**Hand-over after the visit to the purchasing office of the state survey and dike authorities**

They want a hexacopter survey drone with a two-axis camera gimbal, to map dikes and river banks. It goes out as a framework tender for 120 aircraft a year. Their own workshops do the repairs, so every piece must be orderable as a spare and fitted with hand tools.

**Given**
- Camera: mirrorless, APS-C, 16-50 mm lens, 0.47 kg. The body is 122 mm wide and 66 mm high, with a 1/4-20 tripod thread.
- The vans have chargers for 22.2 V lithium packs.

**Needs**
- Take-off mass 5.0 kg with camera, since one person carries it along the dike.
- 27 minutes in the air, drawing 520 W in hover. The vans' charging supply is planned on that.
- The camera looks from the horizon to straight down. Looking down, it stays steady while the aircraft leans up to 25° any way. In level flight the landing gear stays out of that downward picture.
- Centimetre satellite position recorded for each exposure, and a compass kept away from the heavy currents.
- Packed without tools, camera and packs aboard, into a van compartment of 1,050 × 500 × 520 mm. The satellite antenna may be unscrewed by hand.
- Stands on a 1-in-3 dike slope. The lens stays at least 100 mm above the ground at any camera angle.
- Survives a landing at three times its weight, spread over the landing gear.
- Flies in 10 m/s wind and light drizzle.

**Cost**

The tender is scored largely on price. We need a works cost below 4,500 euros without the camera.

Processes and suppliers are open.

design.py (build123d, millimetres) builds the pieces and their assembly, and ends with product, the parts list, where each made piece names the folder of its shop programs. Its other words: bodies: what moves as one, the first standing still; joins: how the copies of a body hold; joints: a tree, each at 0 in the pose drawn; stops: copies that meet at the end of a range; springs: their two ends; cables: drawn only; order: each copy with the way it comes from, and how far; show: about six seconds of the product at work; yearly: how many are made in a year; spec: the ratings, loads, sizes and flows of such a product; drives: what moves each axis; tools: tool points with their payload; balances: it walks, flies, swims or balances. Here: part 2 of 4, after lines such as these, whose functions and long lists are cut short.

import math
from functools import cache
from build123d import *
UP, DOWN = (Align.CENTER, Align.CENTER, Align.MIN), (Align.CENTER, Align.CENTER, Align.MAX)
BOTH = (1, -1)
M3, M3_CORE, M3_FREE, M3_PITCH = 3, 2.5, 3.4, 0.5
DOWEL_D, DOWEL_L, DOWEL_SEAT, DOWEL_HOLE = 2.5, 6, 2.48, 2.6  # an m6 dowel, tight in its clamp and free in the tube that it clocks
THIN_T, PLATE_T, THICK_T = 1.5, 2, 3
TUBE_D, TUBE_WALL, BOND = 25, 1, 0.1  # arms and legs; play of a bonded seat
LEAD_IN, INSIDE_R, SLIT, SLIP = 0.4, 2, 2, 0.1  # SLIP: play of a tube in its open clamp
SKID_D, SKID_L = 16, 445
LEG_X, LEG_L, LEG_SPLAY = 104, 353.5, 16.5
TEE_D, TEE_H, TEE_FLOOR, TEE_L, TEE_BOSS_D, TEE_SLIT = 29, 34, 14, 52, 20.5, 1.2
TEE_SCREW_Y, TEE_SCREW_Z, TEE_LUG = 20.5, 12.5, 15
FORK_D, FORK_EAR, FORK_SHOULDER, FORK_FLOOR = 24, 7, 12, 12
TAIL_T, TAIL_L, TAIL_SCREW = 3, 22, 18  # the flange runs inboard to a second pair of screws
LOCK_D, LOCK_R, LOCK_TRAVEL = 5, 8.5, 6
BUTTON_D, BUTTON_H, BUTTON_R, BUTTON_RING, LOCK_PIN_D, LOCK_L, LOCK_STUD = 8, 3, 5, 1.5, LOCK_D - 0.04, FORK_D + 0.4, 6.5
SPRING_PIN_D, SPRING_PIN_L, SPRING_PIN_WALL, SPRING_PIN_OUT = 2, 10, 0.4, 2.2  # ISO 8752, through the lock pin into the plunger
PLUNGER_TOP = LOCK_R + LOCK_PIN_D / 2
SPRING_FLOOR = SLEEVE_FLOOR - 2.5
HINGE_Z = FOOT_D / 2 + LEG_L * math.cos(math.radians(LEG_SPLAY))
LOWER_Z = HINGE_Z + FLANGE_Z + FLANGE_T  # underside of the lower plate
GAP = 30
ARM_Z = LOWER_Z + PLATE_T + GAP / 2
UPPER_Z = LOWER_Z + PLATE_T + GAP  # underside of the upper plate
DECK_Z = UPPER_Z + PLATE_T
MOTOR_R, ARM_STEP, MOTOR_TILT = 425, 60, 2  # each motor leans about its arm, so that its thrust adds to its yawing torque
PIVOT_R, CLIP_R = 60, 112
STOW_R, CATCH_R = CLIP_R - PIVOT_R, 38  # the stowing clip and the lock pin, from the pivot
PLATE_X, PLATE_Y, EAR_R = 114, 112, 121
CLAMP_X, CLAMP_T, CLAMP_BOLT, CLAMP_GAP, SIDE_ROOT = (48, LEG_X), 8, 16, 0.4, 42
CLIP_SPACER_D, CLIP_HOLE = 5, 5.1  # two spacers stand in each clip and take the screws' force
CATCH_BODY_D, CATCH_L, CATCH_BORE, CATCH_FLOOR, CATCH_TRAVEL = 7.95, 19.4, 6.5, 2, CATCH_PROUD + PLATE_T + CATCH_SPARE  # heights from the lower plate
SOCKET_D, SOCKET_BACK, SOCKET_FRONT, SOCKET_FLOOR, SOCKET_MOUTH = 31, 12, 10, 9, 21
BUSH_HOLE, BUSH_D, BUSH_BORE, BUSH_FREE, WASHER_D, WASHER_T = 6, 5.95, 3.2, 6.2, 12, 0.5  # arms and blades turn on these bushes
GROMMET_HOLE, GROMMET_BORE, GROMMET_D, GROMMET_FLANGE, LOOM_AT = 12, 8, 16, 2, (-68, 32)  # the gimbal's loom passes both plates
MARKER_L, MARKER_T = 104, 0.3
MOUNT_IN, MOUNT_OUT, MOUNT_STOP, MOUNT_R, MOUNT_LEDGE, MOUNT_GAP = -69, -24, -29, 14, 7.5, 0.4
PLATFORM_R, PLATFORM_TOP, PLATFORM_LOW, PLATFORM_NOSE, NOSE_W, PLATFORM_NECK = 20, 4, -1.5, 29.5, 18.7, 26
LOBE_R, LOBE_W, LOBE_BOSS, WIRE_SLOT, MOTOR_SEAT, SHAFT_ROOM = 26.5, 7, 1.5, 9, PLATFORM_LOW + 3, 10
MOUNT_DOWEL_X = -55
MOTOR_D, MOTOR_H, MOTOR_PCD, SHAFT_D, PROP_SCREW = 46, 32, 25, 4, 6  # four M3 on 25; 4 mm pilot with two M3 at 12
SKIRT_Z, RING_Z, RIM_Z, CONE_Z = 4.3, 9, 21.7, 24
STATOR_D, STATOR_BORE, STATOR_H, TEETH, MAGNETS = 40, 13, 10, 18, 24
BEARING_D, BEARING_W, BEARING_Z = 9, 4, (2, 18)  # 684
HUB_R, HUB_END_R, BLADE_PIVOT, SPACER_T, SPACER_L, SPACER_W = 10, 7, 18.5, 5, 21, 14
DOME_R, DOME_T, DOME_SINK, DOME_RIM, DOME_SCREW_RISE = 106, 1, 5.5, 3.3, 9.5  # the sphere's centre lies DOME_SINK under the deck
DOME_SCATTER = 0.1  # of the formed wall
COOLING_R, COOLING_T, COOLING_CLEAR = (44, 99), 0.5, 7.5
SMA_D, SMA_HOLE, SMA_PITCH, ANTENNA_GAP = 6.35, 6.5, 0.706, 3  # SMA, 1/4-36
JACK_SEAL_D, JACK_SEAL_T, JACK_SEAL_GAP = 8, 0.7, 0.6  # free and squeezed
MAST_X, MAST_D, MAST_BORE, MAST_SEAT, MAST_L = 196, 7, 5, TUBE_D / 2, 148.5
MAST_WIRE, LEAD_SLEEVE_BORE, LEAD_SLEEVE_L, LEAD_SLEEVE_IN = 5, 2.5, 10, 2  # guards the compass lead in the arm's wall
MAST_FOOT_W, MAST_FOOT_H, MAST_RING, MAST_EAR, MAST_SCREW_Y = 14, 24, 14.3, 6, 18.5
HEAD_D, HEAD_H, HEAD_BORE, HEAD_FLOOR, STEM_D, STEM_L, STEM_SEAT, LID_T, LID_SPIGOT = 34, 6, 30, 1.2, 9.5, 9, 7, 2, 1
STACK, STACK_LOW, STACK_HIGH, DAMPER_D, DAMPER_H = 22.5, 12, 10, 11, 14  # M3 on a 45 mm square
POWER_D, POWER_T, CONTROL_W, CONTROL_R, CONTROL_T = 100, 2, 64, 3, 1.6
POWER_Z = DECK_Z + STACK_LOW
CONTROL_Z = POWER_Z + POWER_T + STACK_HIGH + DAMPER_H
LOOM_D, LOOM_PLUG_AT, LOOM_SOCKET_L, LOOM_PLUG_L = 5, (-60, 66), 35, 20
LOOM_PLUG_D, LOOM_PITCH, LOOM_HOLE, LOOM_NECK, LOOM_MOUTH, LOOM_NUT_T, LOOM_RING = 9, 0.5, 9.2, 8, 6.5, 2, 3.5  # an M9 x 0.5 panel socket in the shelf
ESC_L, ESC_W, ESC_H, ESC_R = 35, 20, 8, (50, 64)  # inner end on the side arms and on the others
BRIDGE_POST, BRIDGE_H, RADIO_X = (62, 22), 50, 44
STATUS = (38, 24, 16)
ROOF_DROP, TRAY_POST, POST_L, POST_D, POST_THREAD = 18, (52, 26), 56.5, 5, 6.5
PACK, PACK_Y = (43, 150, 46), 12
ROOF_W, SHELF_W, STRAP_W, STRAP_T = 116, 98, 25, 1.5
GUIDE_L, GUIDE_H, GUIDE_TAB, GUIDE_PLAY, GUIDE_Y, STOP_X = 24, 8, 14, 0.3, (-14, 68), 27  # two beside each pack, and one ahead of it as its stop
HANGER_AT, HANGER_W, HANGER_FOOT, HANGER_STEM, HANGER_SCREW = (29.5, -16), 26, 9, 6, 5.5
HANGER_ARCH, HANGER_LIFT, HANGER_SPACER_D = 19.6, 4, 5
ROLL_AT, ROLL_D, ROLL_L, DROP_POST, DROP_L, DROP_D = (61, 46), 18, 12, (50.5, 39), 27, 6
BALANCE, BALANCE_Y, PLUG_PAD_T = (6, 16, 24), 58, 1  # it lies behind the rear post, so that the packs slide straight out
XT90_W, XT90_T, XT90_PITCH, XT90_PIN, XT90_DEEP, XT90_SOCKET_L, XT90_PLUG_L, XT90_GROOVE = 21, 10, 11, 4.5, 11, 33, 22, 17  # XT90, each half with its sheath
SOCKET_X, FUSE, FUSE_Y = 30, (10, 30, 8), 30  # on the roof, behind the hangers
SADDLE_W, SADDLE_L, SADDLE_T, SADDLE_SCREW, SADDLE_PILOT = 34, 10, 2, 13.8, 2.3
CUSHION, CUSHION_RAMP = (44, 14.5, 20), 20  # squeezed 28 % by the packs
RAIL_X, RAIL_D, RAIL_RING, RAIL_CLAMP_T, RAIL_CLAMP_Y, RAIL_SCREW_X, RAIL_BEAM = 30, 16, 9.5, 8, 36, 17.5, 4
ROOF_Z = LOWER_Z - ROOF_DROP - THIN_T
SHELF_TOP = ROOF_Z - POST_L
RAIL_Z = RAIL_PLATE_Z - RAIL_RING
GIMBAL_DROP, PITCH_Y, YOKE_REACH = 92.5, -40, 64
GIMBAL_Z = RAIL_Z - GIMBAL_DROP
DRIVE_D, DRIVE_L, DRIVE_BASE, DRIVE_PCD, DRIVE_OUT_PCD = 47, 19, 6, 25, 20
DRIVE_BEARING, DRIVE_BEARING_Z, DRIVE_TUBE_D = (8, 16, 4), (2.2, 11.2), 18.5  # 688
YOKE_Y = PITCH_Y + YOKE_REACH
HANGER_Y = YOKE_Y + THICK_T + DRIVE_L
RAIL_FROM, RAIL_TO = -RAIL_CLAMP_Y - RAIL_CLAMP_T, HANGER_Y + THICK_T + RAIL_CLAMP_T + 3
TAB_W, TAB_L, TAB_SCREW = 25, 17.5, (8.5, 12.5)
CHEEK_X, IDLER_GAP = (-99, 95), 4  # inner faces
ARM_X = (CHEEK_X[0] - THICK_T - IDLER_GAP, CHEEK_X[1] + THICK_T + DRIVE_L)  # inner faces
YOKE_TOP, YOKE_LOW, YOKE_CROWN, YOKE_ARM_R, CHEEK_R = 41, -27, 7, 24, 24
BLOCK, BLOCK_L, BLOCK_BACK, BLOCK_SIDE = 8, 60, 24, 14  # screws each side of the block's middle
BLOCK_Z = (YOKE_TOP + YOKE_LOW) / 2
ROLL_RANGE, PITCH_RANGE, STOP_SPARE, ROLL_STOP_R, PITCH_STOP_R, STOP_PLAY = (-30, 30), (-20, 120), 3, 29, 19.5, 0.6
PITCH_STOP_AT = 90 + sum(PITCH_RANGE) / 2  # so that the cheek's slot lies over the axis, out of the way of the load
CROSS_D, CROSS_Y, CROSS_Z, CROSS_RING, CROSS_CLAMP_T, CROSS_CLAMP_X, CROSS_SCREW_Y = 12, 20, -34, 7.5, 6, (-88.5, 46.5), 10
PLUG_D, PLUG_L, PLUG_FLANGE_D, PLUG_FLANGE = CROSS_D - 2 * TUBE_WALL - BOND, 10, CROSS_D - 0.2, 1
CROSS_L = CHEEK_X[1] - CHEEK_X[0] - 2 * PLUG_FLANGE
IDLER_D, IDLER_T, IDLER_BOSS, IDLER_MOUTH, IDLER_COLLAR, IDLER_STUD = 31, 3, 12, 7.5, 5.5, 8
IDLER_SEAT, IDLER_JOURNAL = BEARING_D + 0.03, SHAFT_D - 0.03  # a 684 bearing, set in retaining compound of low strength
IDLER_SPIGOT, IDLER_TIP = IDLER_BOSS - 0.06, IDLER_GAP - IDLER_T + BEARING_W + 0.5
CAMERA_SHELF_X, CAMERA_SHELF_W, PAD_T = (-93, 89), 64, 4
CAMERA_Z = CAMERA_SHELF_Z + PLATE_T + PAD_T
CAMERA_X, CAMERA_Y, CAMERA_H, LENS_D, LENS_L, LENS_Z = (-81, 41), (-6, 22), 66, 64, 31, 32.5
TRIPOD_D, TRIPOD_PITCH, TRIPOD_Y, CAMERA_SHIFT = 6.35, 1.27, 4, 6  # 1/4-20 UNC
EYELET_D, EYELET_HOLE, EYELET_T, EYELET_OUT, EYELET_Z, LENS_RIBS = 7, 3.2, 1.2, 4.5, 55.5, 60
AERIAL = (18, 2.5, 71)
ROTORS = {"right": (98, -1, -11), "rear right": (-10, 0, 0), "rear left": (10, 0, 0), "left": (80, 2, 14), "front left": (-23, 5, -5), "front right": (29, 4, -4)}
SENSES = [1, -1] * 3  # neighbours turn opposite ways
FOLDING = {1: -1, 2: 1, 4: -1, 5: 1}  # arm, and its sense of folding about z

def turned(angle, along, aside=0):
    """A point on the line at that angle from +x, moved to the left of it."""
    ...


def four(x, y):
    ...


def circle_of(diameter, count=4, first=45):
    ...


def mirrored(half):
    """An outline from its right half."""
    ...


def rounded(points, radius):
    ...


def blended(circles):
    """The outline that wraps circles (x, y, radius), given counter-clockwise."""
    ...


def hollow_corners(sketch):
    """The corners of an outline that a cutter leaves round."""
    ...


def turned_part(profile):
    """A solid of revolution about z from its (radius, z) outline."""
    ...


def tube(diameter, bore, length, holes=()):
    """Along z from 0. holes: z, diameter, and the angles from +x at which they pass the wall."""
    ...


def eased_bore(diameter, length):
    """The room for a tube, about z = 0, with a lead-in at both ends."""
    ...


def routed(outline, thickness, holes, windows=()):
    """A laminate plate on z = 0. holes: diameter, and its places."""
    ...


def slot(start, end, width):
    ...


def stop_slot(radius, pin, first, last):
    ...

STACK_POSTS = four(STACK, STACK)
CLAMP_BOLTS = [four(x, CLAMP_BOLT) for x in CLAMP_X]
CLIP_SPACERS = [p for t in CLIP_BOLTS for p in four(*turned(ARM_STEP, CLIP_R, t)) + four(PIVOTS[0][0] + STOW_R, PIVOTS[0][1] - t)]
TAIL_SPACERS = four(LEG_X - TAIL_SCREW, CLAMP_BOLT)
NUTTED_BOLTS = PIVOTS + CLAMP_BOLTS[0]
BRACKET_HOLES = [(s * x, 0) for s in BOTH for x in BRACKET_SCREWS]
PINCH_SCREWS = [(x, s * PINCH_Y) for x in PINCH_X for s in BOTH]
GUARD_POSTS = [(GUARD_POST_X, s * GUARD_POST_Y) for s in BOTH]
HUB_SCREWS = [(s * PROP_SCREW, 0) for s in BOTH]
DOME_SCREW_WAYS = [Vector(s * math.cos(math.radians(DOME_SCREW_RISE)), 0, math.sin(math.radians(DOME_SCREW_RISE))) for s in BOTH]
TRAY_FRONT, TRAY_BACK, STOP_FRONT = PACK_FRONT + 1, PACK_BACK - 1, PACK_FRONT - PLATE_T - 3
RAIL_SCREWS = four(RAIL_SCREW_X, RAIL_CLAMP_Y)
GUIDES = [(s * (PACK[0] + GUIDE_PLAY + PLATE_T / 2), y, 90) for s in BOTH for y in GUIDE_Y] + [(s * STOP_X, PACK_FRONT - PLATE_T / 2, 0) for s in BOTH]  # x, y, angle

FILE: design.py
def make_socket_saddle():
    """Holds a battery socket on the roof, z = 0; its two ribs stand in the socket's grooves"""
    with BuildPart() as saddle:
        with BuildSketch():
            RectangleRounded(SADDLE_W, SADDLE_L, 2)
        extrude(amount=XT90_T + SADDLE_T)
        with BuildSketch():
            Rectangle(XT90_W + 0.3, SADDLE_L)
            with Locations(*[(s * XT90_W / 2, 0) for s in BOTH]):
                Rectangle(1.7, 2.7, mode=Mode.SUBTRACT)
        extrude(amount=XT90_T, mode=Mode.SUBTRACT)
        with Locations(*[(s * SADDLE_SCREW, 0) for s in BOTH]):
            Hole(SADDLE_PILOT / 2, GAP)
    return saddle.part


def make_battery_shelf():
    """The strap passes in a notch between the two stops."""
    wing_x, wing_y, wing_back, half, notch = ROLL_AT[0] + 8, ROLL_AT[1] + 8, LOOM_PLUG_AT[1] + 9, GUIDE_TAB / 2 + INSIDE_R, STRAP_W / 2 + 1.5
    nose = [(notch, TRAY_FRONT), (notch, STOP_FRONT), (SHELF_W / 2 - 8, STOP_FRONT)]
    outline = rounded(mirrored([*nose, (SHELF_W / 2, -wing_y), (wing_x, -wing_y), (wing_x, wing_back), (SHELF_W / 2, wing_back), (SHELF_W / 2, TRAY_BACK)]), 2.5)
    mortises = [slot(*[Vector(x, y) + Vector(turned(angle, s * half)) for s in BOTH], PLATE_T + 2 * BOND) for x, y, angle in GUIDES]
    return routed(outline, PLATE_T, {M3_FREE: four(*TRAY_POST) + four(*ROLL_AT), DROP_D + 4: four(*DROP_POST), LOOM_HOLE: [LOOM_PLUG_AT]}, mortises + [slot((s * 25, a), (s * 25, b), 22) for s in BOTH for a, b in ((-42, -4), (26, 66))])


def make_battery_guide():
    """Stands on the shelf, y = 0, with its tenon bonded in."""
    with BuildSketch() as outline:
        Polygon(*mirrored([(GUIDE_TAB / 2, BOND - PLATE_T), (GUIDE_TAB / 2, 0), (GUIDE_L / 2, 0), (GUIDE_L / 2, GUIDE_H)]), align=None)
        fillet(hollow_corners(outline.sketch_local), 1.6)
        fillet(outline.vertices().group_by(Axis.Y)[-1], 4)
    return routed(outline.sketch, PLATE_T, {})


def make_battery_cushion():
    """Hangs from the roof, y = 0, and holds the packs down; they come in under the ramp at +x."""
    length, height, width = CUSHION
    with BuildPart() as cushion:
        with BuildSketch():
            Polygon((-length / 2, 0), (-length / 2, -height), (length / 2 - CUSHION_RAMP, -height), (length / 2, -height / 2), (length / 2, 0), align=None)
        extrude(amount=width)
    return cushion.part


def make_damper_bridge():
    """Rests on two dampers and carries two drop posts; the notch passes the tray posts."""
    inner, outer, end, notch = DROP_POST[0] - 4, ROLL_AT[0] + 7, ROLL_AT[1] + 7, TRAY_POST[1] + 6
    half = [(outer, end), (ROLL_AT[0] - 7, end), (inner, DROP_POST[1] + 4), (inner, notch), (TRAY_POST[0] + 6, notch)]
    return routed(rounded(half + [(x, -y) for x, y in reversed(half)], INSIDE_R), THIN_T, {M3_FREE: [(x, s * y) for x, y in (ROLL_AT, DROP_POST) for s in BOTH]})


def make_rail_plate():
    with BuildSketch() as outline:
        RectangleRounded(2 * DROP_POST[0] + 14, 2 * DROP_POST[1] + 12, 5)
    return routed(outline.sketch, PLATE_T, {M3_FREE: four(*DROP_POST) + RAIL_SCREWS}, [rounded([(s * x, y) for x, y in [(6, -25), (44, -25), (44, 25), (6, 25)]], 8) for s in BOTH])


def post(diameter, length):
    """Tapped M3 at both ends."""
    r, core = diameter / 2, POST_THREAD + 2
    with BuildPart() as part:
        add(turned_part([(0, 0), (r - 0.3, 0), (r, 0.3), (r, length - 0.3), (r - 0.3, length), (0, length)]))
        with Locations(Plane.XY.offset(length), Plane.XY.rotated((180, 0, 0))):
            CounterBoreHole(M3_CORE / 2, M3 / 2, POST_THREAD, core)
    return part.part


def make_tray_post():
    return post(POST_D, POST_L)


def make_drop_post():
    return post(DROP_D, DROP_L)


def make_roof_hanger():
    """An arch over two spacers on the roof, y = 0; its stem reaches up to the lower plate."""
    half = [(HANGER_ARCH / 2, HANGER_LIFT), (HANGER_ARCH / 2, 0.5), (HANGER_W / 2 - 1.5, 0.5), (HANGER_W / 2, HANGER_LIFT), (HANGER_ARCH / 2 - 1, HANGER_FOOT), (HANGER_STEM / 2, HANGER_FOOT), (HANGER_STEM / 2, ROOF_DROP)]
    with BuildPart() as hanger:
        with BuildSketch() as face:
            Polygon(*mirrored(half), align=None)
            fillet(hollow_corners(face.sketch_local), 1.6)
        extrude(amount=CLAMP_T / 2, both=True)
        with Locations(Plane((0, ROOF_DROP, 0), z_dir=(0, 1, 0))):
            CounterBoreHole(M3_CORE / 2, M3 / 2, POST_THREAD, POST_THREAD + 2)
        with Locations(*[Plane((s * HANGER_SCREW, 0, 0), z_dir=(0, -1, 0)) for s in BOTH]):
            Hole(M3 / 2, HANGER_FOOT + 2)
    return hanger.part


def twin_clamp(spread, bore, ring, beam, thickness, screw_x, tab=False):
    """Two rings along z with a slit between them; screws along y close both. The flat back is +y."""
    with BuildPart() as clamp:
        with BuildSketch() as face:
            with Locations(*[(s * spread, 0) for s in BOTH]):
                Circle(ring)
            with Locations((0, ring)):
                Rectangle(2 * spread, ring + beam, align=(Align.CENTER, Align.MAX))
            if tab:
                RectangleRounded(TAB_W, TAB_L, 3, align=(Align.CENTER, Align.MAX))
            if corners := hollow_corners(face.sketch_local):
                fillet(corners, 1.6)
            Rectangle(2 * spread, SLIT, mode=Mode.SUBTRACT)
            if tab:
                with Locations(*[(s * TAB_SCREW[0], -TAB_SCREW[1]) for s in BOTH]):
                    Circle(M3 / 2, mode=Mode.SUBTRACT)
        extrude(amount=thickness / 2, both=True)
        seat = eased_bore(bore + SLIP, thickness)
        with Locations(*[(s * spread, 0) for s in BOTH]):
            add(seat, mode=Mode.SUBTRACT)
        with Locations(*[Plane((s * screw_x, ring, 0), z_dir=(0, 1, 0)) for s in BOTH]):
            Hole(M3_FREE / 2, ring + beam)
    return clamp.part


def make_rail_clamp():
    return twin_clamp(RAIL_X, RAIL_D, RAIL_RING, RAIL_BEAM, RAIL_CLAMP_T, RAIL_SCREW_X)


def make_hanger_clamp():
    return twin_clamp(RAIL_X, RAIL_D, RAIL_RING, RAIL_BEAM, RAIL_CLAMP_T, RAIL_SCREW_X, tab=True)


def make_payload_rail():
    return tube(RAIL_D, RAIL_D - 2 * TUBE_WALL, RAIL_TO - RAIL_FROM)


# ---------------------------------------------------------------- gimbal

TAB_SCREWS = [(s * TAB_SCREW[0], GIMBAL_DROP - TAB_SCREW[1]) for s in BOTH]
BLOCK_X = (ARM_X[0] + BLOCK / 2, ARM_X[1] - BLOCK / 2)
BACK_SCREWS = [(x, BLOCK_Z + s * BLOCK_BACK) for x in BLOCK_X for s in BOTH]
SIDE_SCREWS = [(YOKE_REACH - BLOCK / 2, BLOCK_Z + s * BLOCK_SIDE) for s in BOTH]
CROSS_TUBES = [(s * CROSS_Y, CROSS_Z) for s in BOTH]
SHELF_SCREWS = [(x, s * CROSS_SCREW_Y) for x in CROSS_CLAMP_X for s in BOTH]
YOKE_SLOTS, YOKE_SLOT_W, YOKE_GATE_X, YOKE_GATE_TOP = (23, 15, 7), 3.5, 91, 29
PITCH_STOP = turned(PITCH_STOP_AT, PITCH_STOP_R)


def make_gimbal_hanger():
    """About the roll axis; its top edge passes round the rails."""
    with BuildSketch() as outline:
        add(rounded(mirrored([(19, 0), (22, 45), (31, 60), (42, 72), (45, GIMBAL_DROP - 7)]), 5))
        Circle(DRIVE_D / 2 - 1)
        fillet(hollow_corners(outline.sketch_local), 4)
        with Locations(*[(s * RAIL_X, GIMBAL_DROP) for s in BOTH]):
            Circle(RAIL_RING + 2, mode=Mode.SUBTRACT)
    window = rounded(mirrored([(5, 41), (20, 68)]), INSIDE_R)
    return routed(outline.sketch, THICK_T, {M3_FREE: circle_of(DRIVE_PCD) + TAB_SCREWS + [(0, ROLL_STOP_R)], IDLER_BOSS: [(0, 0)]}, [window])


def make_yoke_plate():
    """About the roll axis, crowned above and below. The plugs pass the wide slot, and their leads slide up the gate into the narrow ones."""
    left, right, crown = ARM_X[0] - THICK_T, ARM_X[1] + THICK_T, 72
    with BuildSketch() as outline:
        with BuildLine():
            Polyline((-crown, YOKE_TOP), (left, YOKE_TOP), (left, YOKE_LOW), (-crown, YOKE_LOW))
            ThreePointArc((-crown, YOKE_LOW), (0, YOKE_LOW - YOKE_CROWN), (crown, YOKE_LOW))
            Polyline((crown, YOKE_LOW), (right, YOKE_LOW), (right, YOKE_TOP), (crown, YOKE_TOP))
            ThreePointArc((crown, YOKE_TOP), (0, YOKE_TOP + YOKE_CROWN), (-crown, YOKE_TOP))
        make_face()
        fillet([v for v in outline.vertices() if abs(abs(v.X) - crown) < 1], 20)
    slots = [slot((56, z), (YOKE_GATE_X, z), YOKE_SLOT_W) for z in YOKE_SLOTS] + [slot((YOKE_GATE_X, -6), (YOKE_GATE_X, YOKE_GATE_TOP), YOKE_SLOT_W)]
    slots += [slot((76, -6), (90, -6), 11), stop_slot(ROLL_STOP_R, DROP_D, 90 + ROLL_RANGE[0], 90 + ROLL_RANGE[1])]
    return routed(outline.sketch, THICK_T, {M3_FREE: circle_of(DRIVE_OUT_PCD) + BACK_SCREWS + [(102, 29)], 8: [(0, 0)]}, slots)


def make_yoke_arm():
    """About the pitch axis, with the yoke plate at +x. One carries the motor, the other the idler."""
    outline = blended([(0, 0, YOKE_ARM_R), (YOKE_REACH - 2, YOKE_LOW + 2, 2), (YOKE_REACH - 2, YOKE_TOP - 2, 2)])
    window = rounded([(29, -16), (50, -18), (50, 27), (29, 22)], 4)
    return routed(outline, THICK_T, {M3_FREE: circle_of(DRIVE_PCD) + SIDE_SCREWS + [PITCH_STOP], IDLER_BOSS: [(0, 0)]}, [window])


def make_corner_block():
    with BuildPart() as block:
        Box(BLOCK, BLOCK, BLOCK_L)
        for plane, spread in ((Plane.XZ, BLOCK_BACK), (Plane.YZ, BLOCK_SIDE)):
            with Locations(plane):
                with Locations(*[(0, s * spread) for s in BOTH]):
                    Hole(M3 / 2, BLOCK)
    return block.part


def make_cradle_cheek():
    """About the pitch axis; the arc slot takes the stop screw."""
    outline = blended([(0, 0, CHEEK_R), (-CROSS_Y, CROSS_Z, 9), (CROSS_Y, CROSS_Z, 9)])
    return routed(outline, THICK_T, {M3_FREE: circle_of(DRIVE_OUT_PCD) + CROSS_TUBES, BUSH_BORE: [(0, 0)]}, [stop_slot(PITCH_STOP_R, M3, PITCH_STOP_AT - PITCH_RANGE[1], PITCH_STOP_AT - PITCH_RANGE[0]), slot((-7, CROSS_Z), (7, CROSS_Z), 8)])


def make_cross_tube():
    return tube(CROSS_D, CROSS_D - 2 * TUBE_WALL, CROSS_L)


def make_tube_plug():
    """Its flange stands on z = 0."""
    r = PLUG_D / 2
    return turned_part([(M3 / 2, PLUG_FLANGE), (M3 / 2, PLUG_FLANGE - PLUG_L), (r - LEAD_IN, PLUG_FLANGE - PLUG_L), (r, PLUG_FLANGE - PLUG_L + LEAD_IN), (r, 0), (PLUG_FLANGE_D / 2, 0), (PLUG_FLANGE_D / 2, PLUG_FLANGE)])


def make_shelf_clamp():
    return twin_clamp(CROSS_Y, CROSS_D, CROSS_RING, CROSS_RING, CROSS_CLAMP_T, CROSS_SCREW_Y)


def make_camera_shelf():
    """The camera slides in the middle slot to find its balance."""
    left, right, half = *CAMERA_SHELF_X, CAMERA_SHELF_W / 2
    side = [(left, half - 6), (-16, half - 6), (-12, half), (12, half), (16, half - 6), (right, half - 6)]
    windows = [slot((x, -12), (x, 12), 14) for x in (-68, -46, 28, 64)]
    return routed(rounded([(x, -y) for x, y in side] + side[::-1], 3), PLATE_T, {M3_FREE: SHELF_SCREWS}, [slot((0, TRIPOD_Y - CAMERA_SHIFT), (0, TRIPOD_Y + CAMERA_SHIFT), 6.6), *windows])


def make_camera_pad():
    with BuildPart() as pad:
        with BuildSketch():
            with Locations((sum(CAMERA_X) / 2, sum(CAMERA_Y) / 2 - 3)):
                RectangleRounded(CAMERA_X[1] - CAMERA_X[0] - 4, CAMERA_Y[1] - CAMERA_Y[0] + 6, 3)
            with Locations((0, TRIPOD_Y)):
                SlotCenterToCenter(2 * CAMERA_SHIFT, 8, rotation=90, mode=Mode.SUBTRACT)
        extrude(amount=PAD_T)
    return pad.part


def make_idler_housing():
    """The flange lies on z = 0, with the boss below in the yoke arm."""
    boss, seat = IDLER_SPIGOT / 2, IDLER_SEAT / 2
    with BuildPart() as housing:
        add(turned_part([(IDLER_MOUTH / 2, -THICK_T), (boss - LEAD_IN, -THICK_T), (boss, LEAD_IN - THICK_T), (boss, 0), (IDLER_D / 2, 0), (IDLER_D / 2, IDLER_T), (seat + 0.3, IDLER_T), (seat, IDLER_T - 0.3),
                         (seat, IDLER_T - BEARING_W), (IDLER_MOUTH / 2, IDLER_T - BEARING_W)]))
        with Locations(*circle_of(DRIVE_PCD)):
            Hole(M3 / 2, BLOCK)
    return housing.part


def make_idler_pin():
    """The collar stands on the cheek, z = 0; the journal is above it and the stud below."""
    collar, r, tip = IDLER_GAP - IDLER_T, IDLER_JOURNAL / 2, IDLER_TIP
    return turned_part([(0, -IDLER_STUD), (M3 / 2 - 0.4, -IDLER_STUD), (M3 / 2, 0.4 - IDLER_STUD), (M3 / 2, 0), (IDLER_COLLAR / 2, 0), (IDLER_COLLAR / 2, collar), (r, collar), (r, tip - 0.3), (r - 0.3, tip), (0, tip)])


# ---------------------------------------------------------------- bought: fasteners


def screw(length, head_d, head_h, key, domed):
    with BuildPart() as part:
        with BuildSketch(Plane.XZ):
            with BuildLine():
                Polyline((0, head_h), (0, -length), (M3 / 2 - 0.35, -length), (M3 / 2, 0.35 - length), (M3 / 2, 0), (head_d / 2, 0), (head_d / 2, 0.25 if domed else head_h - 0.3))
                if domed:
                    RadiusArc((head_d / 2, 0.25), (1.3, head_h), -3)
                    Line((1.3, head_h), (0, head_h))
                else:
                    Polyline((head_d / 2, head_h - 0.3), (head_d / 2 - 0.3, head_h), (0, head_h))
            make_face()
        revolve(axis=Axis.Z)
        with BuildSketch(Plane.XY.offset(head_h)):
            RegularPolygon(key / 2, 6, major_radius=False)
        extrude(amount=-0.55 * head_h, mode=Mode.SUBTRACT)
    return part.part


@cache
def make_cap_screw(length):
    return screw(length, 5.5, 3, 2.5, False)  # ISO 4762 M3


@cache
def make_button_screw(length):
    return screw(length, 5.7, 1.65, 2, True)  # ISO 7380 M3


@cache
def make_nut(kind):
    """M3 on z = 0: "plain" or "lock"."""
    with BuildPart() as nut:
        with BuildSketch():
            RegularPolygon(2.75, 6, major_radius=False)
        extrude(amount=2.4)
        if kind == "lock":
            Cylinder(2.5, 4, align=UP)
        Cylinder(M3 / 2, 4, align=UP, mode=Mode.SUBTRACT)
    return nut.part


@cache
def make_standoff(length, stud=6):
    """M3 male-female: the hexagon stands on z = 0, the stud is below."""
    with BuildPart() as standoff:
        with BuildSketch():
            RegularPolygon(2.75, 6, major_radius=False, rotation=30)
        extrude(amount=length)
        Cylinder(M3 / 2, stud, align=DOWN)
        with Locations((0, 0, length)):
            Hole(M3 / 2, 6.5)
    return standoff.part


def make_clip_spacer():
    with BuildPart() as spacer:
        Cylinder(CLIP_SPACER_D / 2, GAP, align=UP)
        with Locations(Plane.XY.offset(GAP), Plane.XY.rotated((180, 0, 0))):
            Hole(M3 / 2, POST_THREAD)
    return spacer.part


def make_spring_pin():
    """Slotted; it hangs from z = 0."""
    with BuildPart() as pin:
        Cylinder(SPRING_PIN_D / 2, SPRING_PIN_L, align=DOWN)
        chamfer(pin.edges().filter_by(GeomType.CIRCLE), 0.2)
        Cylinder(SPRING_PIN_D / 2 - SPRING_PIN_WALL, SPRING_PIN_L, align=DOWN, mode=Mode.SUBTRACT)
        Box(0.25, SPRING_PIN_D, SPRING_PIN_L, align=(Align.CENTER, Align.MAX, Align.MAX), mode=Mode.SUBTRACT)
    return pin.part


def make_saddle_screw():
    """A pan head on a thread-forming shank."""
    return turned_part([(0, -9.5), (0.3, -9.5), (1.45, -7.2), (1.45, 0), (2.75, 0), (2.75, 1.4), (1.8, 2.4), (0, 2.4)])


def make_grommet():
    """The plate lies between z = 0 and its thickness."""
    with BuildPart() as grommet:
        with Locations((0, 0, -GROMMET_FLANGE), (0, 0, PLATE_T)):
            Cylinder(GROMMET_D / 2, GROMMET_FLANGE, align=UP)
        fillet(grommet.edges().filter_by(GeomType.CIRCLE), 0.8)
        Cylinder(GROMMET_HOLE / 2, PLATE_T, align=UP)
        Hole(GROMMET_BORE / 2, GAP)
    return grommet.part


def make_dowel(diameter, length):
    r, ease = diameter / 2, diameter / 10
    return turned_part([(0, 0), (r - ease, 0), (r, ease), (r, length - ease), (r - ease, length), (0, length)])


def make_camera_screw():
    """Its head passes between the cross tubes over the whole slot, and a key reaches it from below."""
    with BuildPart() as part:
        Cylinder(5.5, 3.3, align=UP)
        fillet(part.edges().sort_by(Axis.Z)[-1], 2.5)
        with BuildSketch(Plane.XY.offset(3.3)):
            RegularPolygon(2, 6, major_radius=False)
        extrude(amount=-2.2, mode=Mode.SUBTRACT)
        Cylinder(TRIPOD_D / 2, PLATE_T + PAD_T + 4.5, align=DOWN)
    return part.part


# ---------------------------------------------------------------- bought: motors


def wound_stator(diameter, bore, low, high):
    """Hammer-headed teeth on a hub, each in its coil"""
    with BuildPart() as stator:
        with BuildSketch(Plane.XY.offset(low)):
            Circle(diameter / 2)
            Circle(diameter / 2 - 1.2, mode=Mode.SUBTRACT)
            with PolarLocations(diameter / 2, TEETH, 180 / TEETH):
                Rectangle(4, 1.4, mode=Mode.SUBTRACT)
            with PolarLocations(diameter / 2 - 6, TEETH):
                Rectangle(11, 2)
            Circle(diameter / 2 - 9)
            Circle(bore / 2, mode=Mode.SUBTRACT)
        extrude(amount=high - low)
        with Locations((0, 0, (low + high) / 2)):
            with PolarLocations(diameter / 2 - 5, TEETH):
                Box(6.6, 3.7, high - low + 3)
    return stator.part


def magnet_ring(diameter, bore, low, high):
    """A steel ring lined with magnets."""
    with BuildPart() as ring:
        with BuildSketch(Plane.XY.offset(low)):
            Circle(diameter / 2)
            Circle(bore / 2, mode=Mode.SUBTRACT)
            with PolarLocations(bore / 2, MAGNETS):
                Rectangle(3, 1, mode=Mode.SUBTRACT)
        extrude(amount=high - low)
    return ring.part


def make_motor_base():
    """Four arms under a flared skirt, and the bearing tube."""
    r = MOTOR_D / 2
    with BuildPart() as base:
        add(turned_part([(0, 0), (r - 4, 0), (r - 0.5, SKIRT_Z), (r - 0.5, RING_Z - 0.5), (r - 2, RING_Z - 0.5), (r - 2, SKIRT_Z + 0.5), (STATOR_BORE / 2, SKIRT_Z + 0.5), (STATOR_BORE / 2, BEARING_Z[1] + BEARING_W), (0, BEARING_Z[1] + BEARING_W)]))
        with PolarLocations(r - 3, 4):
            Cylinder(9.5, SKIRT_Z + 0.5, align=UP, mode=Mode.SUBTRACT)
        add(tube(MOTOR_D - 1, MOTOR_D - 4, RING_Z - 0.5 - SKIRT_Z).moved(Pos(0, 0, SKIRT_Z)))
        Cylinder(BEARING_D / 2 - 0.8, MOTOR_H, align=UP, mode=Mode.SUBTRACT)
        Cylinder(BEARING_D / 2, BEARING_Z[0] + BEARING_W, align=UP, mode=Mode.SUBTRACT)
        with Locations((0, 0, BEARING_Z[1])):
            Cylinder(BEARING_D / 2, BEARING_W, align=UP, mode=Mode.SUBTRACT)
        with Locations(*circle_of(MOTOR_PCD)):
            Cylinder(M3 / 2, RING_Z, align=UP, mode=Mode.SUBTRACT)
    return base.part


def make_motor_stator():
    return wound_stator(STATOR_D, STATOR_BORE, RING_Z + 1.3, RING_Z + 1.3 + STATOR_H)


def make_motor_ring():
    return magnet_ring(MOTOR_D, STATOR_D + 0.6, RING_Z, RIM_Z)


def make_motor_bell():
    """A cone of six spokes, with the propeller's seat."""
    r, hub = MOTOR_D / 2, BEARING_Z[1] + BEARING_W + 0.5
    with BuildPart() as bell:
        add(turned_part([(SHAFT_D / 2, MOTOR_H), (SHAFT_D / 2, hub), (4, hub), (4, MOTOR_H - 6), (HUB_R - 1, MOTOR_H - 5), (r - 2.5, CONE_Z - 1), (r - 2.5, RIM_Z), (r, RIM_Z), (r, CONE_Z), (HUB_R, MOTOR_H - 1), (HUB_R, MOTOR_H)]))
        for k in range(6):
            window = rounded([turned(60 * k, a, b) for a, b in [(10.6, -3.2), (19.4, -7.6), (22, 0), (19.4, 7.6), (10.6, 3.2)]], 1.5)
            extrude(Pos(0, 0, CONE_Z - 1) * window, amount=MOTOR_H, mode=Mode.SUBTRACT)
        with Locations(*[(*p, MOTOR_H) for p in HUB_SCREWS]):
            Hole(M3 / 2, 7)
    return bell.part


def make_motor_shaft():
    r, groove = SHAFT_D / 2, BEARING_Z[0] - 0.7
    return turned_part([(0, 0.3), (r, 0.3), (r, groove), (1.6, groove), (1.6, groove + 0.65), (r, groove + 0.65), (r, MOTOR_H + 4.6), (r - 0.4, MOTOR_H + 5), (0, MOTOR_H + 5)])


def make_motor_circlip():
    with BuildPart() as clip:
        with BuildSketch(Plane.XY.offset(BEARING_Z[0] - 0.68)):
            Circle(3.5)
            Circle(1.6, mode=Mode.SUBTRACT)
            Rectangle(4, 2.6, align=(Align.MIN, Align.CENTER), mode=Mode.SUBTRACT)
        extrude(amount=0.6)
    return clip.part


def shielded_bearing(bore, outside, width):
    a, b = bore / 2 + 0.8, outside / 2 - 0.7
    return turned_part([(bore / 2, 0), (a, 0), (a, 0.3), (b, 0.3), (b, 0), (outside / 2, 0), (outside / 2, width), (b, width), (b, width - 0.3), (a, width - 0.3), (a, width), (bore / 2, width)])


def make_motor_bearing():
    return shielded_bearing(SHAFT_D + 0.04, BEARING_D, BEARING_W)


def make_drive_base():
    """Gimbal motor: its mounting face is z = 0, with the encoder's room in the middle."""
    r, boss, seat, (low, high) = DRIVE_D / 2, DRIVE_TUBE_D / 2, DRIVE_BEARING[1] / 2, DRIVE_BEARING_Z
    with BuildPart() as base:
        add(turned_part([(0, 0), (r - 2, 0), (r - 2, 1.5), (r, 1.5), (r, DRIVE_BASE), (r - 2, DRIVE_BASE), (r - 2, 4), (boss, 4), (boss, high + DRIVE_BEARING[2]), (seat, high + DRIVE_BEARING[2]), (seat, low), (seat - 1, low), (seat - 1, 1), (0, 1)]))
        with Locations(*circle_of(DRIVE_PCD)):
            Cylinder(M3 / 2, 4, align=UP, mode=Mode.SUBTRACT)
    return base.part


def make_drive_stator():
    return wound_stator(STATOR_D, DRIVE_TUBE_D, DRIVE_BASE + 0.3, DRIVE_L - 5.3)


def make_drive_bell():
    r = DRIVE_D / 2
    with BuildPart() as bell:
        add(magnet_ring(DRIVE_D, STATOR_D + 0.6, DRIVE_BASE + 0.4, DRIVE_L - 3.5))
        add(turned_part([(3, DRIVE_BEARING_Z[0]), (4, DRIVE_BEARING_Z[0]), (4, DRIVE_L - 3.5), (r, DRIVE_L - 3.5), (r, DRIVE_L - 2.5), (r - 1.5, DRIVE_L - 2), (r - 1.5, DRIVE_L), (3, DRIVE_L)]))
        with Locations(*[(*p, DRIVE_L) for p in circle_of(DRIVE_OUT_PCD)]):
            Hole(M3 / 2, 3.5)
    return bell.part


def make_drive_bearing():
    return shielded_bearing(DRIVE_BEARING[0] + 0.04, *DRIVE_BEARING[1:])


def make_drive_encoder():
    with BuildPart() as encoder:
        with Locations((0, 0, 1)):
            Cylinder(4.8, 1, align=UP)
            Box(4, 4, 1.9, align=UP)
    return encoder.part


# ---------------------------------------------------------------- bought: avionics, battery and camera


def case(length, width, height, radius=1.5):
    """A small boxed unit on z = 0."""
    with BuildPart() as box:
        with BuildSketch():
            RectangleRounded(length, width, radius)
        extrude(amount=height)
        chamfer(box.edges().group_by(Axis.Z)[-1], 0.5)
    return box.part


def make_speed_controller():
    with BuildPart() as esc:
        add(case(ESC_L, ESC_W, ESC_H))
        with Locations(*[(0, 3 * k, ESC_H) for k in range(-2, 3)]):  # heat sink
            Box(ESC_L - 8, 1.6, 3, mode=Mode.SUBTRACT)
    return esc.part


def make_status_module():
    with BuildPart() as module:
        add(case(*STATUS))
        with Locations((0, -STATUS[1] / 2, 6)):
            Box(16, 2, 10, mode=Mode.SUBTRACT)
            with Locations((0, 1, 0)):
                Box(9, 3, 3.5, mode=Mode.SUBTRACT)  # service socket
    return module.part


def make_gnss_antenna():
    return turned_part([(SMA_D / 2, 0), (12.7, 0), (13.2, 0.5), (13.2, 15.5), (12.2, 17), (12.2, 60.5), (11.2, 61.5), (0, 61.5), (0, 6), (SMA_D / 2, 6)])


def make_antenna_jack():
    """SMA bulkhead jack; its flange bears inside the dome at z = 0."""
    with BuildPart() as jack:
        Cylinder(SMA_D / 2, 9, align=UP)
        Cylinder(2.2, 8, align=DOWN)
        with BuildSketch():
            RegularPolygon(4, 6, major_radius=False)
        extrude(amount=-2)
    return jack.part


def make_jack_nut():
    with BuildPart() as nut:
        with BuildSketch():
            RegularPolygon(4, 6, major_radius=False)
            Circle(SMA_D / 2, mode=Mode.SUBTRACT)
        extrude(amount=ANTENNA_GAP - JACK_SEAL_GAP)
    return nut.part


def make_compass():
    with BuildPart() as compass:
        Cylinder(13, 1.2, align=UP)
        Box(5, 5, 2.4, align=UP)
    return compass.part


def make_board_damper():
    """A thin-walled ball between a stud and a tapped boss."""
    with BuildPart() as damper:
        Cylinder(3.5, DAMPER_H, align=UP)
        with Locations((0, 0, 4.8)):
            Sphere(DAMPER_D / 2)
        split(bisect_by=Plane.XY)
        with Locations((0, 0, 4.8)):
            Cylinder(DAMPER_D / 2 - 1.5, 4.6, mode=Mode.SUBTRACT)
            Cylinder(0.8, DAMPER_D + 1, rotation=(0, 90, 0), mode=Mode.SUBTRACT)
        Cylinder(M3 / 2, 5, align=DOWN)
        with Locations((0, 0, DAMPER_H)):
            Hole(M3 / 2, 5)
    return damper.part


def make_gimbal_damper():
    """A rubber roll along x, with a flat and a stud above and below."""
    with BuildPart() as damper:
        Cylinder(ROLL_D / 2 + 0.5, ROLL_L, rotation=(0, 90, 0))
        Box(ROLL_L, 2 * ROLL_D, ROLL_D, mode=Mode.INTERSECT)
        Cylinder(M3 / 2, ROLL_D + 13)
        Cylinder(3, ROLL_L, rotation=(0, 90, 0), mode=Mode.SUBTRACT)
    return damper.part

def make_battery():
    """About its middle; the well-rounded corners are outboard, at +x."""
    with BuildPart() as pack:
        with BuildSketch() as plan:
            Rectangle(*PACK[:2])
            fillet(plan.vertices().group_by(Axis.X)[-1], 14)
            fillet(plan.vertices().group_by(Axis.X)[0], 4)
        extrude(amount=PACK[2] / 2, both=True)
        fillet(pack.edges().group_by(Axis.Z)[0] + pack.edges().group_by(Axis.Z)[-1], 2)
    return pack.part


def make_plug_pad():
    with BuildPart() as pad:
        Box(*BALANCE[1:], PLUG_PAD_T, align=UP)
    return pad.part


XT90_PINS = [(s * XT90_PITCH / 2, 0) for s in BOTH]


def xt90_outline(less=0):
    """Keyed by two cut corners on the minus side, -x."""
    w, t = XT90_W / 2 - less, XT90_T / 2 - less
    return rounded([(w, -t), (w, t), (2.5 - w, t), (-w, t - 2.5), (-w, 2.5 - t), (2.5 - w, -t)], 0.5)


def make_battery_plug():
    """The pack's half; its nose goes in below z = 0."""
    with BuildPart() as plug:
        extrude(xt90_outline(), amount=XT90_PLUG_L)
        extrude(xt90_outline(1.1), amount=0.2 - XT90_DEEP)
        with Locations(*XT90_PINS):
            Cylinder(XT90_PIN / 2, XT90_DEEP, align=DOWN, mode=Mode.SUBTRACT)
        with Locations(*[(s * XT90_W / 2, 0, z) for s in BOTH for z in (3, 6, 9)]):  # grip
            Box(1, XT90_T, 1.5, mode=Mode.SUBTRACT)
    return plug.part


def make_battery_socket():
    """The airframe's half, with its mouth at z = 0."""
    with BuildPart() as socket:
        extrude(xt90_outline(), amount=-XT90_SOCKET_L)
        extrude(xt90_outline(1), amount=-XT90_DEEP, mode=Mode.SUBTRACT)
        with Locations(*[(*p, -XT90_DEEP) for p in XT90_PINS]):
            Cylinder(XT90_PIN / 2, XT90_DEEP - 1, align=UP)
        with Locations(*[(s * XT90_W / 2, 0, -XT90_GROOVE) for s in BOTH]):
            Box(2, XT90_T, 3, mode=Mode.SUBTRACT)
    return socket.part


def make_battery_strap():
    """A loop round roof, shelf and the ends of the packs; z = 0 is the shelf's underside."""
    high = ROOF_Z + THIN_T - SHELF_TOP + PLATE_T
    with BuildPart() as strap:
        with BuildSketch(Plane.YZ):
            with Locations((0, high / 2)):
                RectangleRounded(PACK[1] + 2 * STRAP_T, high + 2 * STRAP_T, 1 + STRAP_T)
                RectangleRounded(PACK[1], high, 1, mode=Mode.SUBTRACT)
        extrude(amount=STRAP_W / 2, both=True)
    return strap.part


def make_loom_tie():
    """Drawn tight on the gimbal's loom over the lower grommet, which it can't pass"""
    with BuildPart() as tie:
        add(tube(LOOM_D + 2, LOOM_D, 2.5))
        with Locations((LOOM_D / 2 + 2.5, 0)):
            Box(4, 4.5, 4, align=UP)
    return tie.part


def make_loom_socket():
    """The airframe's half: its flange stands on the shelf, z = 0, and its mouth faces down."""
    r, mouth = LOOM_PLUG_D / 2, LOOM_MOUTH / 2
    return turned_part([(0, 0), (mouth, 0), (mouth, -LOOM_NECK), (r - 0.3, -LOOM_NECK), (r, 0.3 - LOOM_NECK), (r, 0), (r + 1.5, 0), (r + 1.5, 1.5), (r - 0.3, 1.5), (r - 0.3, LOOM_SOCKET_L - 1), (r - 1.2, LOOM_SOCKET_L), (0, LOOM_SOCKET_L)])


def make_loom_nut():
    with BuildPart() as nut:
        with BuildSketch():
            RegularPolygon(5.5, 6, major_radius=False)
            Circle(LOOM_PLUG_D / 2, mode=Mode.SUBTRACT)
        extrude(amount=LOOM_NUT_T)
    return nut.part


def make_loom_plug():
    """The gimbal's half hangs from z = 0, with its coupling ring on the socket's thread."""
    r, nose = LOOM_PLUG_D / 2, LOOM_MOUTH / 2
    return turned_part([(0, -LOOM_PLUG_L), (r - 1.2, -LOOM_PLUG_L), (r - 0.5, 1 - LOOM_PLUG_L), (r - 0.5, -11), (r, -10), (r, -3), (r + 1.2, -3), (r + 1.2, LOOM_RING), (r, LOOM_RING), (r, 0),
                        (nose, 0), (nose, LOOM_NECK - 1), (nose - 0.5, LOOM_NECK - 0.5), (0, LOOM_NECK - 0.5)])


def make_video_aerial():
    """Hangs from z = 0, and lies on y = 0."""
    w, t, length = AERIAL
    with BuildPart() as aerial:
        with BuildSketch(Plane.XZ):
            Polygon(*mirrored([(0.5, -length), (w / 2 + 0.5, 5 - length), (w / 2 - 1, 0)]), align=None)
        extrude(amount=-t)
        with Locations((0, 0, 20 - length)):
            Box(w - 5, 1, 24, mode=Mode.SUBTRACT)
    return aerial.part


PORTS = [(8, 24), (8, 9)]  # video and shutter sockets in the camera's side: y, z


def make_camera_body():
    """It stands on z = 0, with the lens's axis over x = 0."""
    (left, right), (front, back) = CAMERA_X, CAMERA_Y
    with BuildPart() as body:
        with BuildSketch():
            with Locations(((left + right) / 2, (front + back) / 2)):
                RectangleRounded(right - left, back - front, 4)
        extrude(amount=CAMERA_H)
        fillet(body.edges().group_by(Axis.Z)[-1], 1.5)
        with Locations((left, 0, CAMERA_H - 6)):  # step for the dials
            Box(38, 60, 10, align=(Align.MIN, Align.CENTER, Align.MIN), mode=Mode.SUBTRACT)
        with Locations((left + 10, back - 11, CAMERA_H - 6), (left + 28, back - 11, CAMERA_H - 6)):
            Cylinder(8.5, 6, align=UP)
        with Locations((right - 16, back, CAMERA_H - 11)):  # viewfinder
            Box(28, 16, 19)
        with Locations((-6, back, 23)):  # screen
            Box(78, 5, 42)
        with Locations((right, back - 3, 32)):  # open door of the sockets
            Box(26, 2, 58)
        with Locations((-30, front, 14), (-39, front, 54), (33, front, 61)):  # lens release, lamp, microphone
            Cylinder(3, 2.4, rotation=(90, 0, 0))
        with Locations((right - 39, 8, CAMERA_H)):  # accessory shoe
            Box(19, 20, 3, mode=Mode.SUBTRACT)
        with Locations((0, TRIPOD_Y, 0)):
            Cylinder(TRIPOD_D / 2, 6, align=UP, mode=Mode.SUBTRACT)
        with Locations(*[(right, y, z) for y, z in PORTS]):
            Box(10, 2.8, 6.4, mode=Mode.SUBTRACT)
    return body.part


def make_camera_grip():
    left, front = CAMERA_X[0], CAMERA_Y[0]
    with BuildPart() as grip:
        with BuildSketch() as plan:
            Polygon((left + 1, front), (left + 2, front - 19), (left + 33, front - 19), (left + 38, front), align=None)
            fillet(plan.vertices().group_by(Axis.Y)[0], 10)
        extrude(amount=CAMERA_H - 9)
        chamfer(grip.edges().group_by(Axis.Z)[-1], 1.5)
        with Locations((left + 18, front - 9.5, CAMERA_H - 9)):  # shutter button in its collar
            Cylinder(7, 2.5, align=UP)
            Cylinder(4.5, 4, align=UP)
    return grip.part


def make_strap_eyelet():
    """It stands out to +x from the camera's side."""
    with BuildPart() as eyelet:
        with BuildSketch(Plane.XZ):
            Rectangle(EYELET_OUT, EYELET_D - 2, align=(Align.MIN, Align.CENTER))
            with Locations((EYELET_OUT, 0)):
                Circle(EYELET_D / 2)
                Circle(EYELET_HOLE / 2, mode=Mode.SUBTRACT)
        extrude(amount=EYELET_T / 2, both=True)
    return eyelet.part


def make_lens_barrel():
    r = LENS_D / 2
    with BuildPart() as barrel:
        add(turned_part([(0, 0), (r - 1, 0), (r - 1, 3), (r, 3), (r, LENS_L - 7), (r - 3, LENS_L - 7), (r - 3, LENS_L - 2), (r - 6, LENS_L - 2), (r - 6, LENS_L - 3.5), (r - 7, LENS_L - 3.5), (r - 7, LENS_L),
                         (r - 9.5, LENS_L), (r - 9.5, LENS_L - 2), (17.5, LENS_L - 2), (17.5, LENS_L - 3), (11, LENS_L - 4.5), (11, LENS_L - 8), (0, LENS_L - 8)]))
        with Locations((0, 0, LENS_L - 8)):  # ribs of the zoom ring
            with PolarLocations(r, LENS_RIBS):
                Box(1.2, 1.4, 9, align=DOWN, mode=Mode.SUBTRACT)
    return barrel.part


def make_lens_ring():
    r = LENS_D / 2
    return turned_part([(r - 3, LENS_L - 7), (r, LENS_L - 7), (r, LENS_L - 5), (r - 2, LENS_L - 3), (r - 3, LENS_L - 3)])


def make_lens_glass():
    with BuildPart() as glass:
        with BuildSketch(Plane.XZ):
            with BuildLine():
                Polyline((0, LENS_L - 3.5), (0, LENS_L - 8), (11, LENS_L - 8), (11, LENS_L - 6))
                RadiusArc((11, LENS_L - 6), (0, LENS_L - 3.5), -26)
            make_face()
        revolve(axis=Axis.Z)
    return glass.part


def make_camera_plug(shell):
    """It points to +x from the camera's side; shell: the height of its first part."""
    side = (Align.MIN, Align.CENTER, Align.CENTER)
    with BuildPart() as plug:
        Box(9, 9, shell, align=side)
        Box(19, 7, 10, align=side)
        Cylinder(2.8, 29, rotation=(0, 90, 0), align=UP)
        with Locations((-4.5, 0, 0)):
            Box(4.5, 2.84, 6.44, align=side)
    return plug.part


# ---------------------------------------------------------------- where each copy stands

OVER, ALONG_X, FORWARD, SIDEWAYS = Rot(180, 0, 0), Rot(0, 90, 0), Plane.XZ.location, Plane.YZ.location
BACKWARD, LEFTWARD = FORWARD * OVER, SIDEWAYS * OVER


def on(frame, points, z=0, turn=Pos()):
    return [frame * Pos(x, y, z) * turn for x, y in points]


def each(frames, *locals_):
    return [frame * local for frame in frames for local in locals_]


def level(points, z, turn=Pos()):
    return on(Pos(), points, z, turn)


def half_turn(sense):
    return Rot(0, 0, 90 - 90 * sense)


ARMS = [Pos(0, 0, ARM_Z) * Rot(0, 0, ARM_STEP * k) for k in range(len(ROTORS))]
ROOTS = [ARMS[k] * Pos(PIVOT_R, 0, 0) for k in FOLDING]
CATCHES = each(ROOTS, Pos(CATCH_R, 0, -GAP / 2))
MOUNTS = [arm * Pos(MOTOR_R, 0, 0) * Rot(sense * MOTOR_TILT, 0, 0) for arm, sense in zip(ARMS, SENSES)]
MOTORS = each(MOUNTS, Pos(0, 0, PLATFORM_TOP))
BELLS = [MOTORS[k] * Rot(0, 0, pose[0] - ARM_STEP * k) for k, pose in enumerate(ROTORS.values())]
HUBS = each(BELLS, Pos(0, 0, MOTOR_H))
HUB_H = SPACER_T + 2 * THIN_T
BLADE_SEATS = each(HUBS, *[half_turn(s) * Pos(BLADE_PIVOT, 0, 0) for s in BOTH])
BLADE_LAGS = [lag for pose in ROTORS.values() for lag in pose[1:]]
BLADES = [seat * Pos(0, 0, HUB_H / 2) * Rot(0, 0, lag) for seat, lag in zip(BLADE_SEATS, BLADE_LAGS)]
LEGS = [Pos(s * LEG_X, 0, HINGE_Z) * Rot(0, -s * LEG_SPLAY, 0) for s in BOTH]
TEES = [leg * Pos(0, 0, -LEG_L) * half_turn(s) for leg, s in zip(LEGS, BOTH)]
DOME_CENTRE, DOME_TOP = Pos(0, 0, DECK_Z - DOME_SINK), DECK_Z - DOME_SINK + DOME_R
MAST_FOOT, HEAD_Z = Pos(MAST_X, 0, ARM_Z) * SIDEWAYS, ARM_Z + MAST_SEAT + MAST_L + STEM_L - STEM_SEAT
RADIO_Z, ROOF_TOP, BALANCE_Z = DECK_Z + BRIDGE_H + THIN_T, ROOF_Z + THIN_T, SHELF_TOP + PACK[2] - BALANCE[2] / 2
FEED_Z, PLUS_X, MINUS_X = ROOF_TOP + XT90_T / 2, SOCKET_X + XT90_PITCH / 2, SOCKET_X - XT90_PITCH / 2
SOCKETS = [Pos(s * SOCKET_X, TRAY_BACK, FEED_Z) * BACKWARD * half_turn(s) for s in BOTH]
RAIL_CLAMPS = [Pos(0, y, RAIL_Z) * FORWARD for y in (-RAIL_CLAMP_Y, RAIL_CLAMP_Y, HANGER_Y + THICK_T + RAIL_CLAMP_T / 2)]
HANGER = Pos(0, HANGER_Y + THICK_T, GIMBAL_Z) * FORWARD
YOKE = Pos(0, YOKE_Y + THICK_T, GIMBAL_Z) * FORWARD
CROSSING = Pos(0, PITCH_Y, GIMBAL_Z)
ACROSS = CROSSING * SIDEWAYS  # z runs along the pitch axis
DRIVES = [HANGER * Pos(0, 0, THICK_T), ACROSS * Pos(0, 0, ARM_X[1]) * OVER]
CAMERA = CROSSING * Pos(0, 0, CAMERA_Z)
LENS = CAMERA * Pos(0, CAMERA_Y[0], LENS_Z) * FORWARD
CONTROLLER, SENDER = (50, 40, 12), (30, 40, 12)  # boxes behind the yoke plate
CONTROLLER_X, SENDER_X, AERIAL_X, AERIAL_Z, SENSOR_X = -60, 55, 97, -13, 82
STATUS_Y, BEEPER_X = STATUS[1] / 2 + 2 - PLATE_Y, 6

AT = {
    "Lower plate": [Pos(0, 0, LOWER_Z)],
    "Upper plate": [Pos(0, 0, UPPER_Z)],
    "Arm clamp": [arm * Pos(x, 0, 0) * SIDEWAYS * half_turn(-s) for s in BOTH for arm in ARMS[::3] for x in CLAMP_X],
    "Arm clip": [ARMS[k] * Pos(CLIP_R, 0, 0) * SIDEWAYS * half_turn(-s) for k, s in FOLDING.items()]
    + [root * Rot(0, 0, s * ARM_STEP) * Pos(STOW_R, 0, 0) * SIDEWAYS * half_turn(s) for root, s in zip(ROOTS, FOLDING.values())],
    "Clip spacer": level(CLIP_SPACERS, LOWER_Z + PLATE_T),
    "Clip screw": level(CLIP_SPACERS, LOWER_Z, OVER) + level(CLIP_SPACERS, DECK_Z),
    "Arm lock insert": CATCHES,
    "Arm lock spring": each(CATCHES, Pos(0, 0, CATCH_FLOOR)),
    "Arm lock pin": CATCHES,
    "Clamp dowel": [arm * Pos(CLAMP_X[0], 0, -GAP / 2) for arm in ARMS[::3]],
    "Side arm tube": [arm * Pos(SIDE_ROOT, 0, 0) * ALONG_X * half_turn(-s) for arm, s in zip(ARMS[::3], BOTH)],
    "Folding arm tube": [root * Pos(-SOCKET_FLOOR, 0, 0) * ALONG_X * half_turn(-SENSES[k]) for root, k in zip(ROOTS, FOLDING)],
    "Root socket": each(ROOTS, ALONG_X),
    "Tube liner": each(ROOTS, Pos(-SOCKET_FLOOR, 0, 0) * ALONG_X),
    "Pivot bush": each(ROOTS, Pos(0, 0, -GAP / 2)),
    "Pivot washer": each(ROOTS, Pos(0, 0, -GAP / 2)) + each(ROOTS, Pos(0, 0, GAP / 2 - WASHER_T)),
    "Arm marker": each(MOUNTS[4:], Pos(MOUNT_IN - MARKER_L, 0, 0) * ALONG_X),
    "Frame bolt": level(NUTTED_BOLTS + CLAMP_BOLTS[1], DECK_Z),
    "Frame nut": level(NUTTED_BOLTS, LOWER_Z, OVER),
    "Motor mount": MOUNTS,
    "Mount dowel": each(MOUNTS, Pos(MOUNT_DOWEL_X, 0, MOUNT_R - DOWEL_L)),
    "Mount cap": MOUNTS,
    "Guard screw": [p for mount in MOUNTS for p in on(mount, GUARD_POSTS, PLATFORM_TOP)],
    "Pinch screw": [p for mount in MOUNTS for p in on(mount, PINCH_SCREWS, MOUNT_LEDGE)],
    "Motor screw, thread lock": [p for mount in MOUNTS for p in on(mount, circle_of(MOTOR_PCD), MOTOR_SEAT, OVER)],
    "Motor base": MOTORS,
    "Motor stator": MOTORS,
    "Motor bearing": each(MOTORS, *[Pos(0, 0, z) for z in BEARING_Z]),
    "Motor magnet ring": BELLS,
    "Motor bell": BELLS,
    "Motor shaft": BELLS,
    "Motor circlip": BELLS,
    "Hub plate": each(HUBS, Pos(), Pos(0, 0, THIN_T + SPACER_T)),
    "Hub spacer": each(HUBS, Pos(0, 0, THIN_T)),
    "Hub screw, thread lock": [p for hub in HUBS for p in on(hub, HUB_SCREWS, HUB_H)],
    "Propeller blade CCW": [blade for k, blade in enumerate(BLADES) if k // 2 % 2 == 0],
    "Propeller blade CW": [blade for k, blade in enumerate(BLADES) if k // 2 % 2 == 1],
    "Blade bush": each(BLADE_SEATS, Pos(0, 0, THIN_T)),
    "Friction washer": each(BLADE_SEATS, Pos(0, 0, THIN_T)),
    "Wave washer": each(BLADE_SEATS, Pos(0, 0, THIN_T + SPACER_T - WASHER_T)),
    "Fold screw": each(BLADE_SEATS, Pos(0, 0, HUB_H)),
    "Fold nut": each(BLADE_SEATS, OVER),
    "Leg hinge": [Pos(s * LEG_X, 0, HINGE_Z) * half_turn(s) for s in BOTH],
    "Leg spacer": level(TAIL_SPACERS, LOWER_Z + PLATE_T),
    "Leg hinge screw": level(TAIL_SPACERS, LOWER_Z - TAIL_T, OVER),
    "Leg spacer screw": level(TAIL_SPACERS, DECK_Z),
    "Leg fork": LEGS,
    "Leg pivot pin": each(LEGS, Pos(0, FORK_D / 2, 0) * FORWARD),
    "Lock pin": each(LEGS, Pos(0, -LOCK_L / 2, -LOCK_R) * FORWARD),
    "Button ring": each(LEGS, Pos(0, LOCK_L / 2, -LOCK_R) * BACKWARD),
    "Lock nut": each(LEGS, Pos(0, LOCK_L / 2 + BUTTON_RING, -LOCK_R) * BACKWARD),
    "Lock plunger": each(LEGS, Pos(0, 0, -PLUNGER_TOP)),
    "Spring pin": each(LEGS, Pos(0, 0, SPRING_PIN_OUT - LOCK_R)),
    "Lock spring": each(LEGS, Pos(0, 0, -SPRING_FLOOR)),
    "Leg tube": each(TEES, Pos(0, 0, TEE_FLOOR)),
    "T-piece": TEES,
    "T-piece screw": each(TEES, *[Pos(-TEE_LUG / 2, s * TEE_SCREW_Y, TEE_SCREW_Z) * LEFTWARD for s in BOTH]),
    "T-piece nut": each(TEES, *[Pos(TEE_LUG / 2, s * TEE_SCREW_Y, TEE_SCREW_Z) * SIDEWAYS for s in BOTH]),
    "Skid": each(TEES, Pos(0, SKID_L / 2, 0) * FORWARD),
    "Foot": each(TEES, Pos(0, -SKID_L / 2, 0) * FORWARD, Pos(0, SKID_L / 2, 0) * BACKWARD),
    "Dome": [DOME_CENTRE],
    "Dome seal": [Pos(0, 0, DECK_Z)],
    "Cooling plate": [Pos(0, 0, DECK_Z)],
    "Dome bracket": [Pos(0, 0, DECK_Z) * half_turn(s) for s in BOTH],
    "Bracket screw": level(BRACKET_HOLES, UPPER_Z, OVER),
    "Dome screw": [DOME_CENTRE * Plane(way * (DOME_R + DOME_SCATTER), z_dir=way).location for way in DOME_SCREW_WAYS],
    "Antenna jack": [Pos(0, 0, DOME_TOP - DOME_T - 0.1)],
    "Jack seal": [Pos(0, 0, DOME_TOP - 0.05 + JACK_SEAL_GAP - JACK_SEAL_T)],
    "Jack nut": [Pos(0, 0, DOME_TOP - 0.05 + JACK_SEAL_GAP)],
    "GNSS antenna": [Pos(0, 0, DOME_TOP - 0.05 + ANTENNA_GAP)],
    "Mast foot": [MAST_FOOT],
    "Mast screw": [Pos(MAST_X, MAST_SCREW_Y, ARM_Z + MAST_EAR)],
    "Mast rod": [Pos(MAST_X, 0, ARM_Z + MAST_SEAT)],
    "Lead sleeve": [Pos(MAST_X, 0, ARM_Z + MAST_SEAT - LEAD_SLEEVE_IN)],
    "Mast head": [Pos(MAST_X, 0, HEAD_Z)],
    "Compass": [Pos(MAST_X, 0, HEAD_Z + HEAD_FLOOR)],
    "Mast lid": [Pos(MAST_X, 0, HEAD_Z + HEAD_H)],
    "Frame standoff": level(STACK_POSTS, LOWER_Z + PLATE_T),
    "Grommet": level([LOOM_AT], LOWER_Z) + level([LOOM_AT], UPPER_Z),
    "Loom tie": level([LOOM_AT], LOWER_Z + PLATE_T + GROMMET_FLANGE),
    "Loom socket": level([LOOM_PLUG_AT], SHELF_TOP),
    "Loom nut": level([LOOM_PLUG_AT], SHELF_TOP - PLATE_T, OVER),
    "Loom plug": level([LOOM_PLUG_AT], SHELF_TOP - LOOM_NECK),
    "Stack nut": level(STACK_POSTS, LOWER_Z, OVER),
    "Power board standoff": level(STACK_POSTS, DECK_Z),
    "Power board": [Pos(0, 0, POWER_Z)],
    "Controller standoff": level(STACK_POSTS, POWER_Z + POWER_T),
    "Controller damper": level(STACK_POSTS, CONTROL_Z - DAMPER_H),
    "Flight controller": [Pos(0, 0, CONTROL_Z)],
    "Controller screw": level(STACK_POSTS, CONTROL_Z + CONTROL_T),
    "Speed controller": [arm * Pos(ESC_R[k in FOLDING] + ESC_L / 2, 0, DECK_Z + COOLING_T - ARM_Z) for k, arm in enumerate(ARMS)],
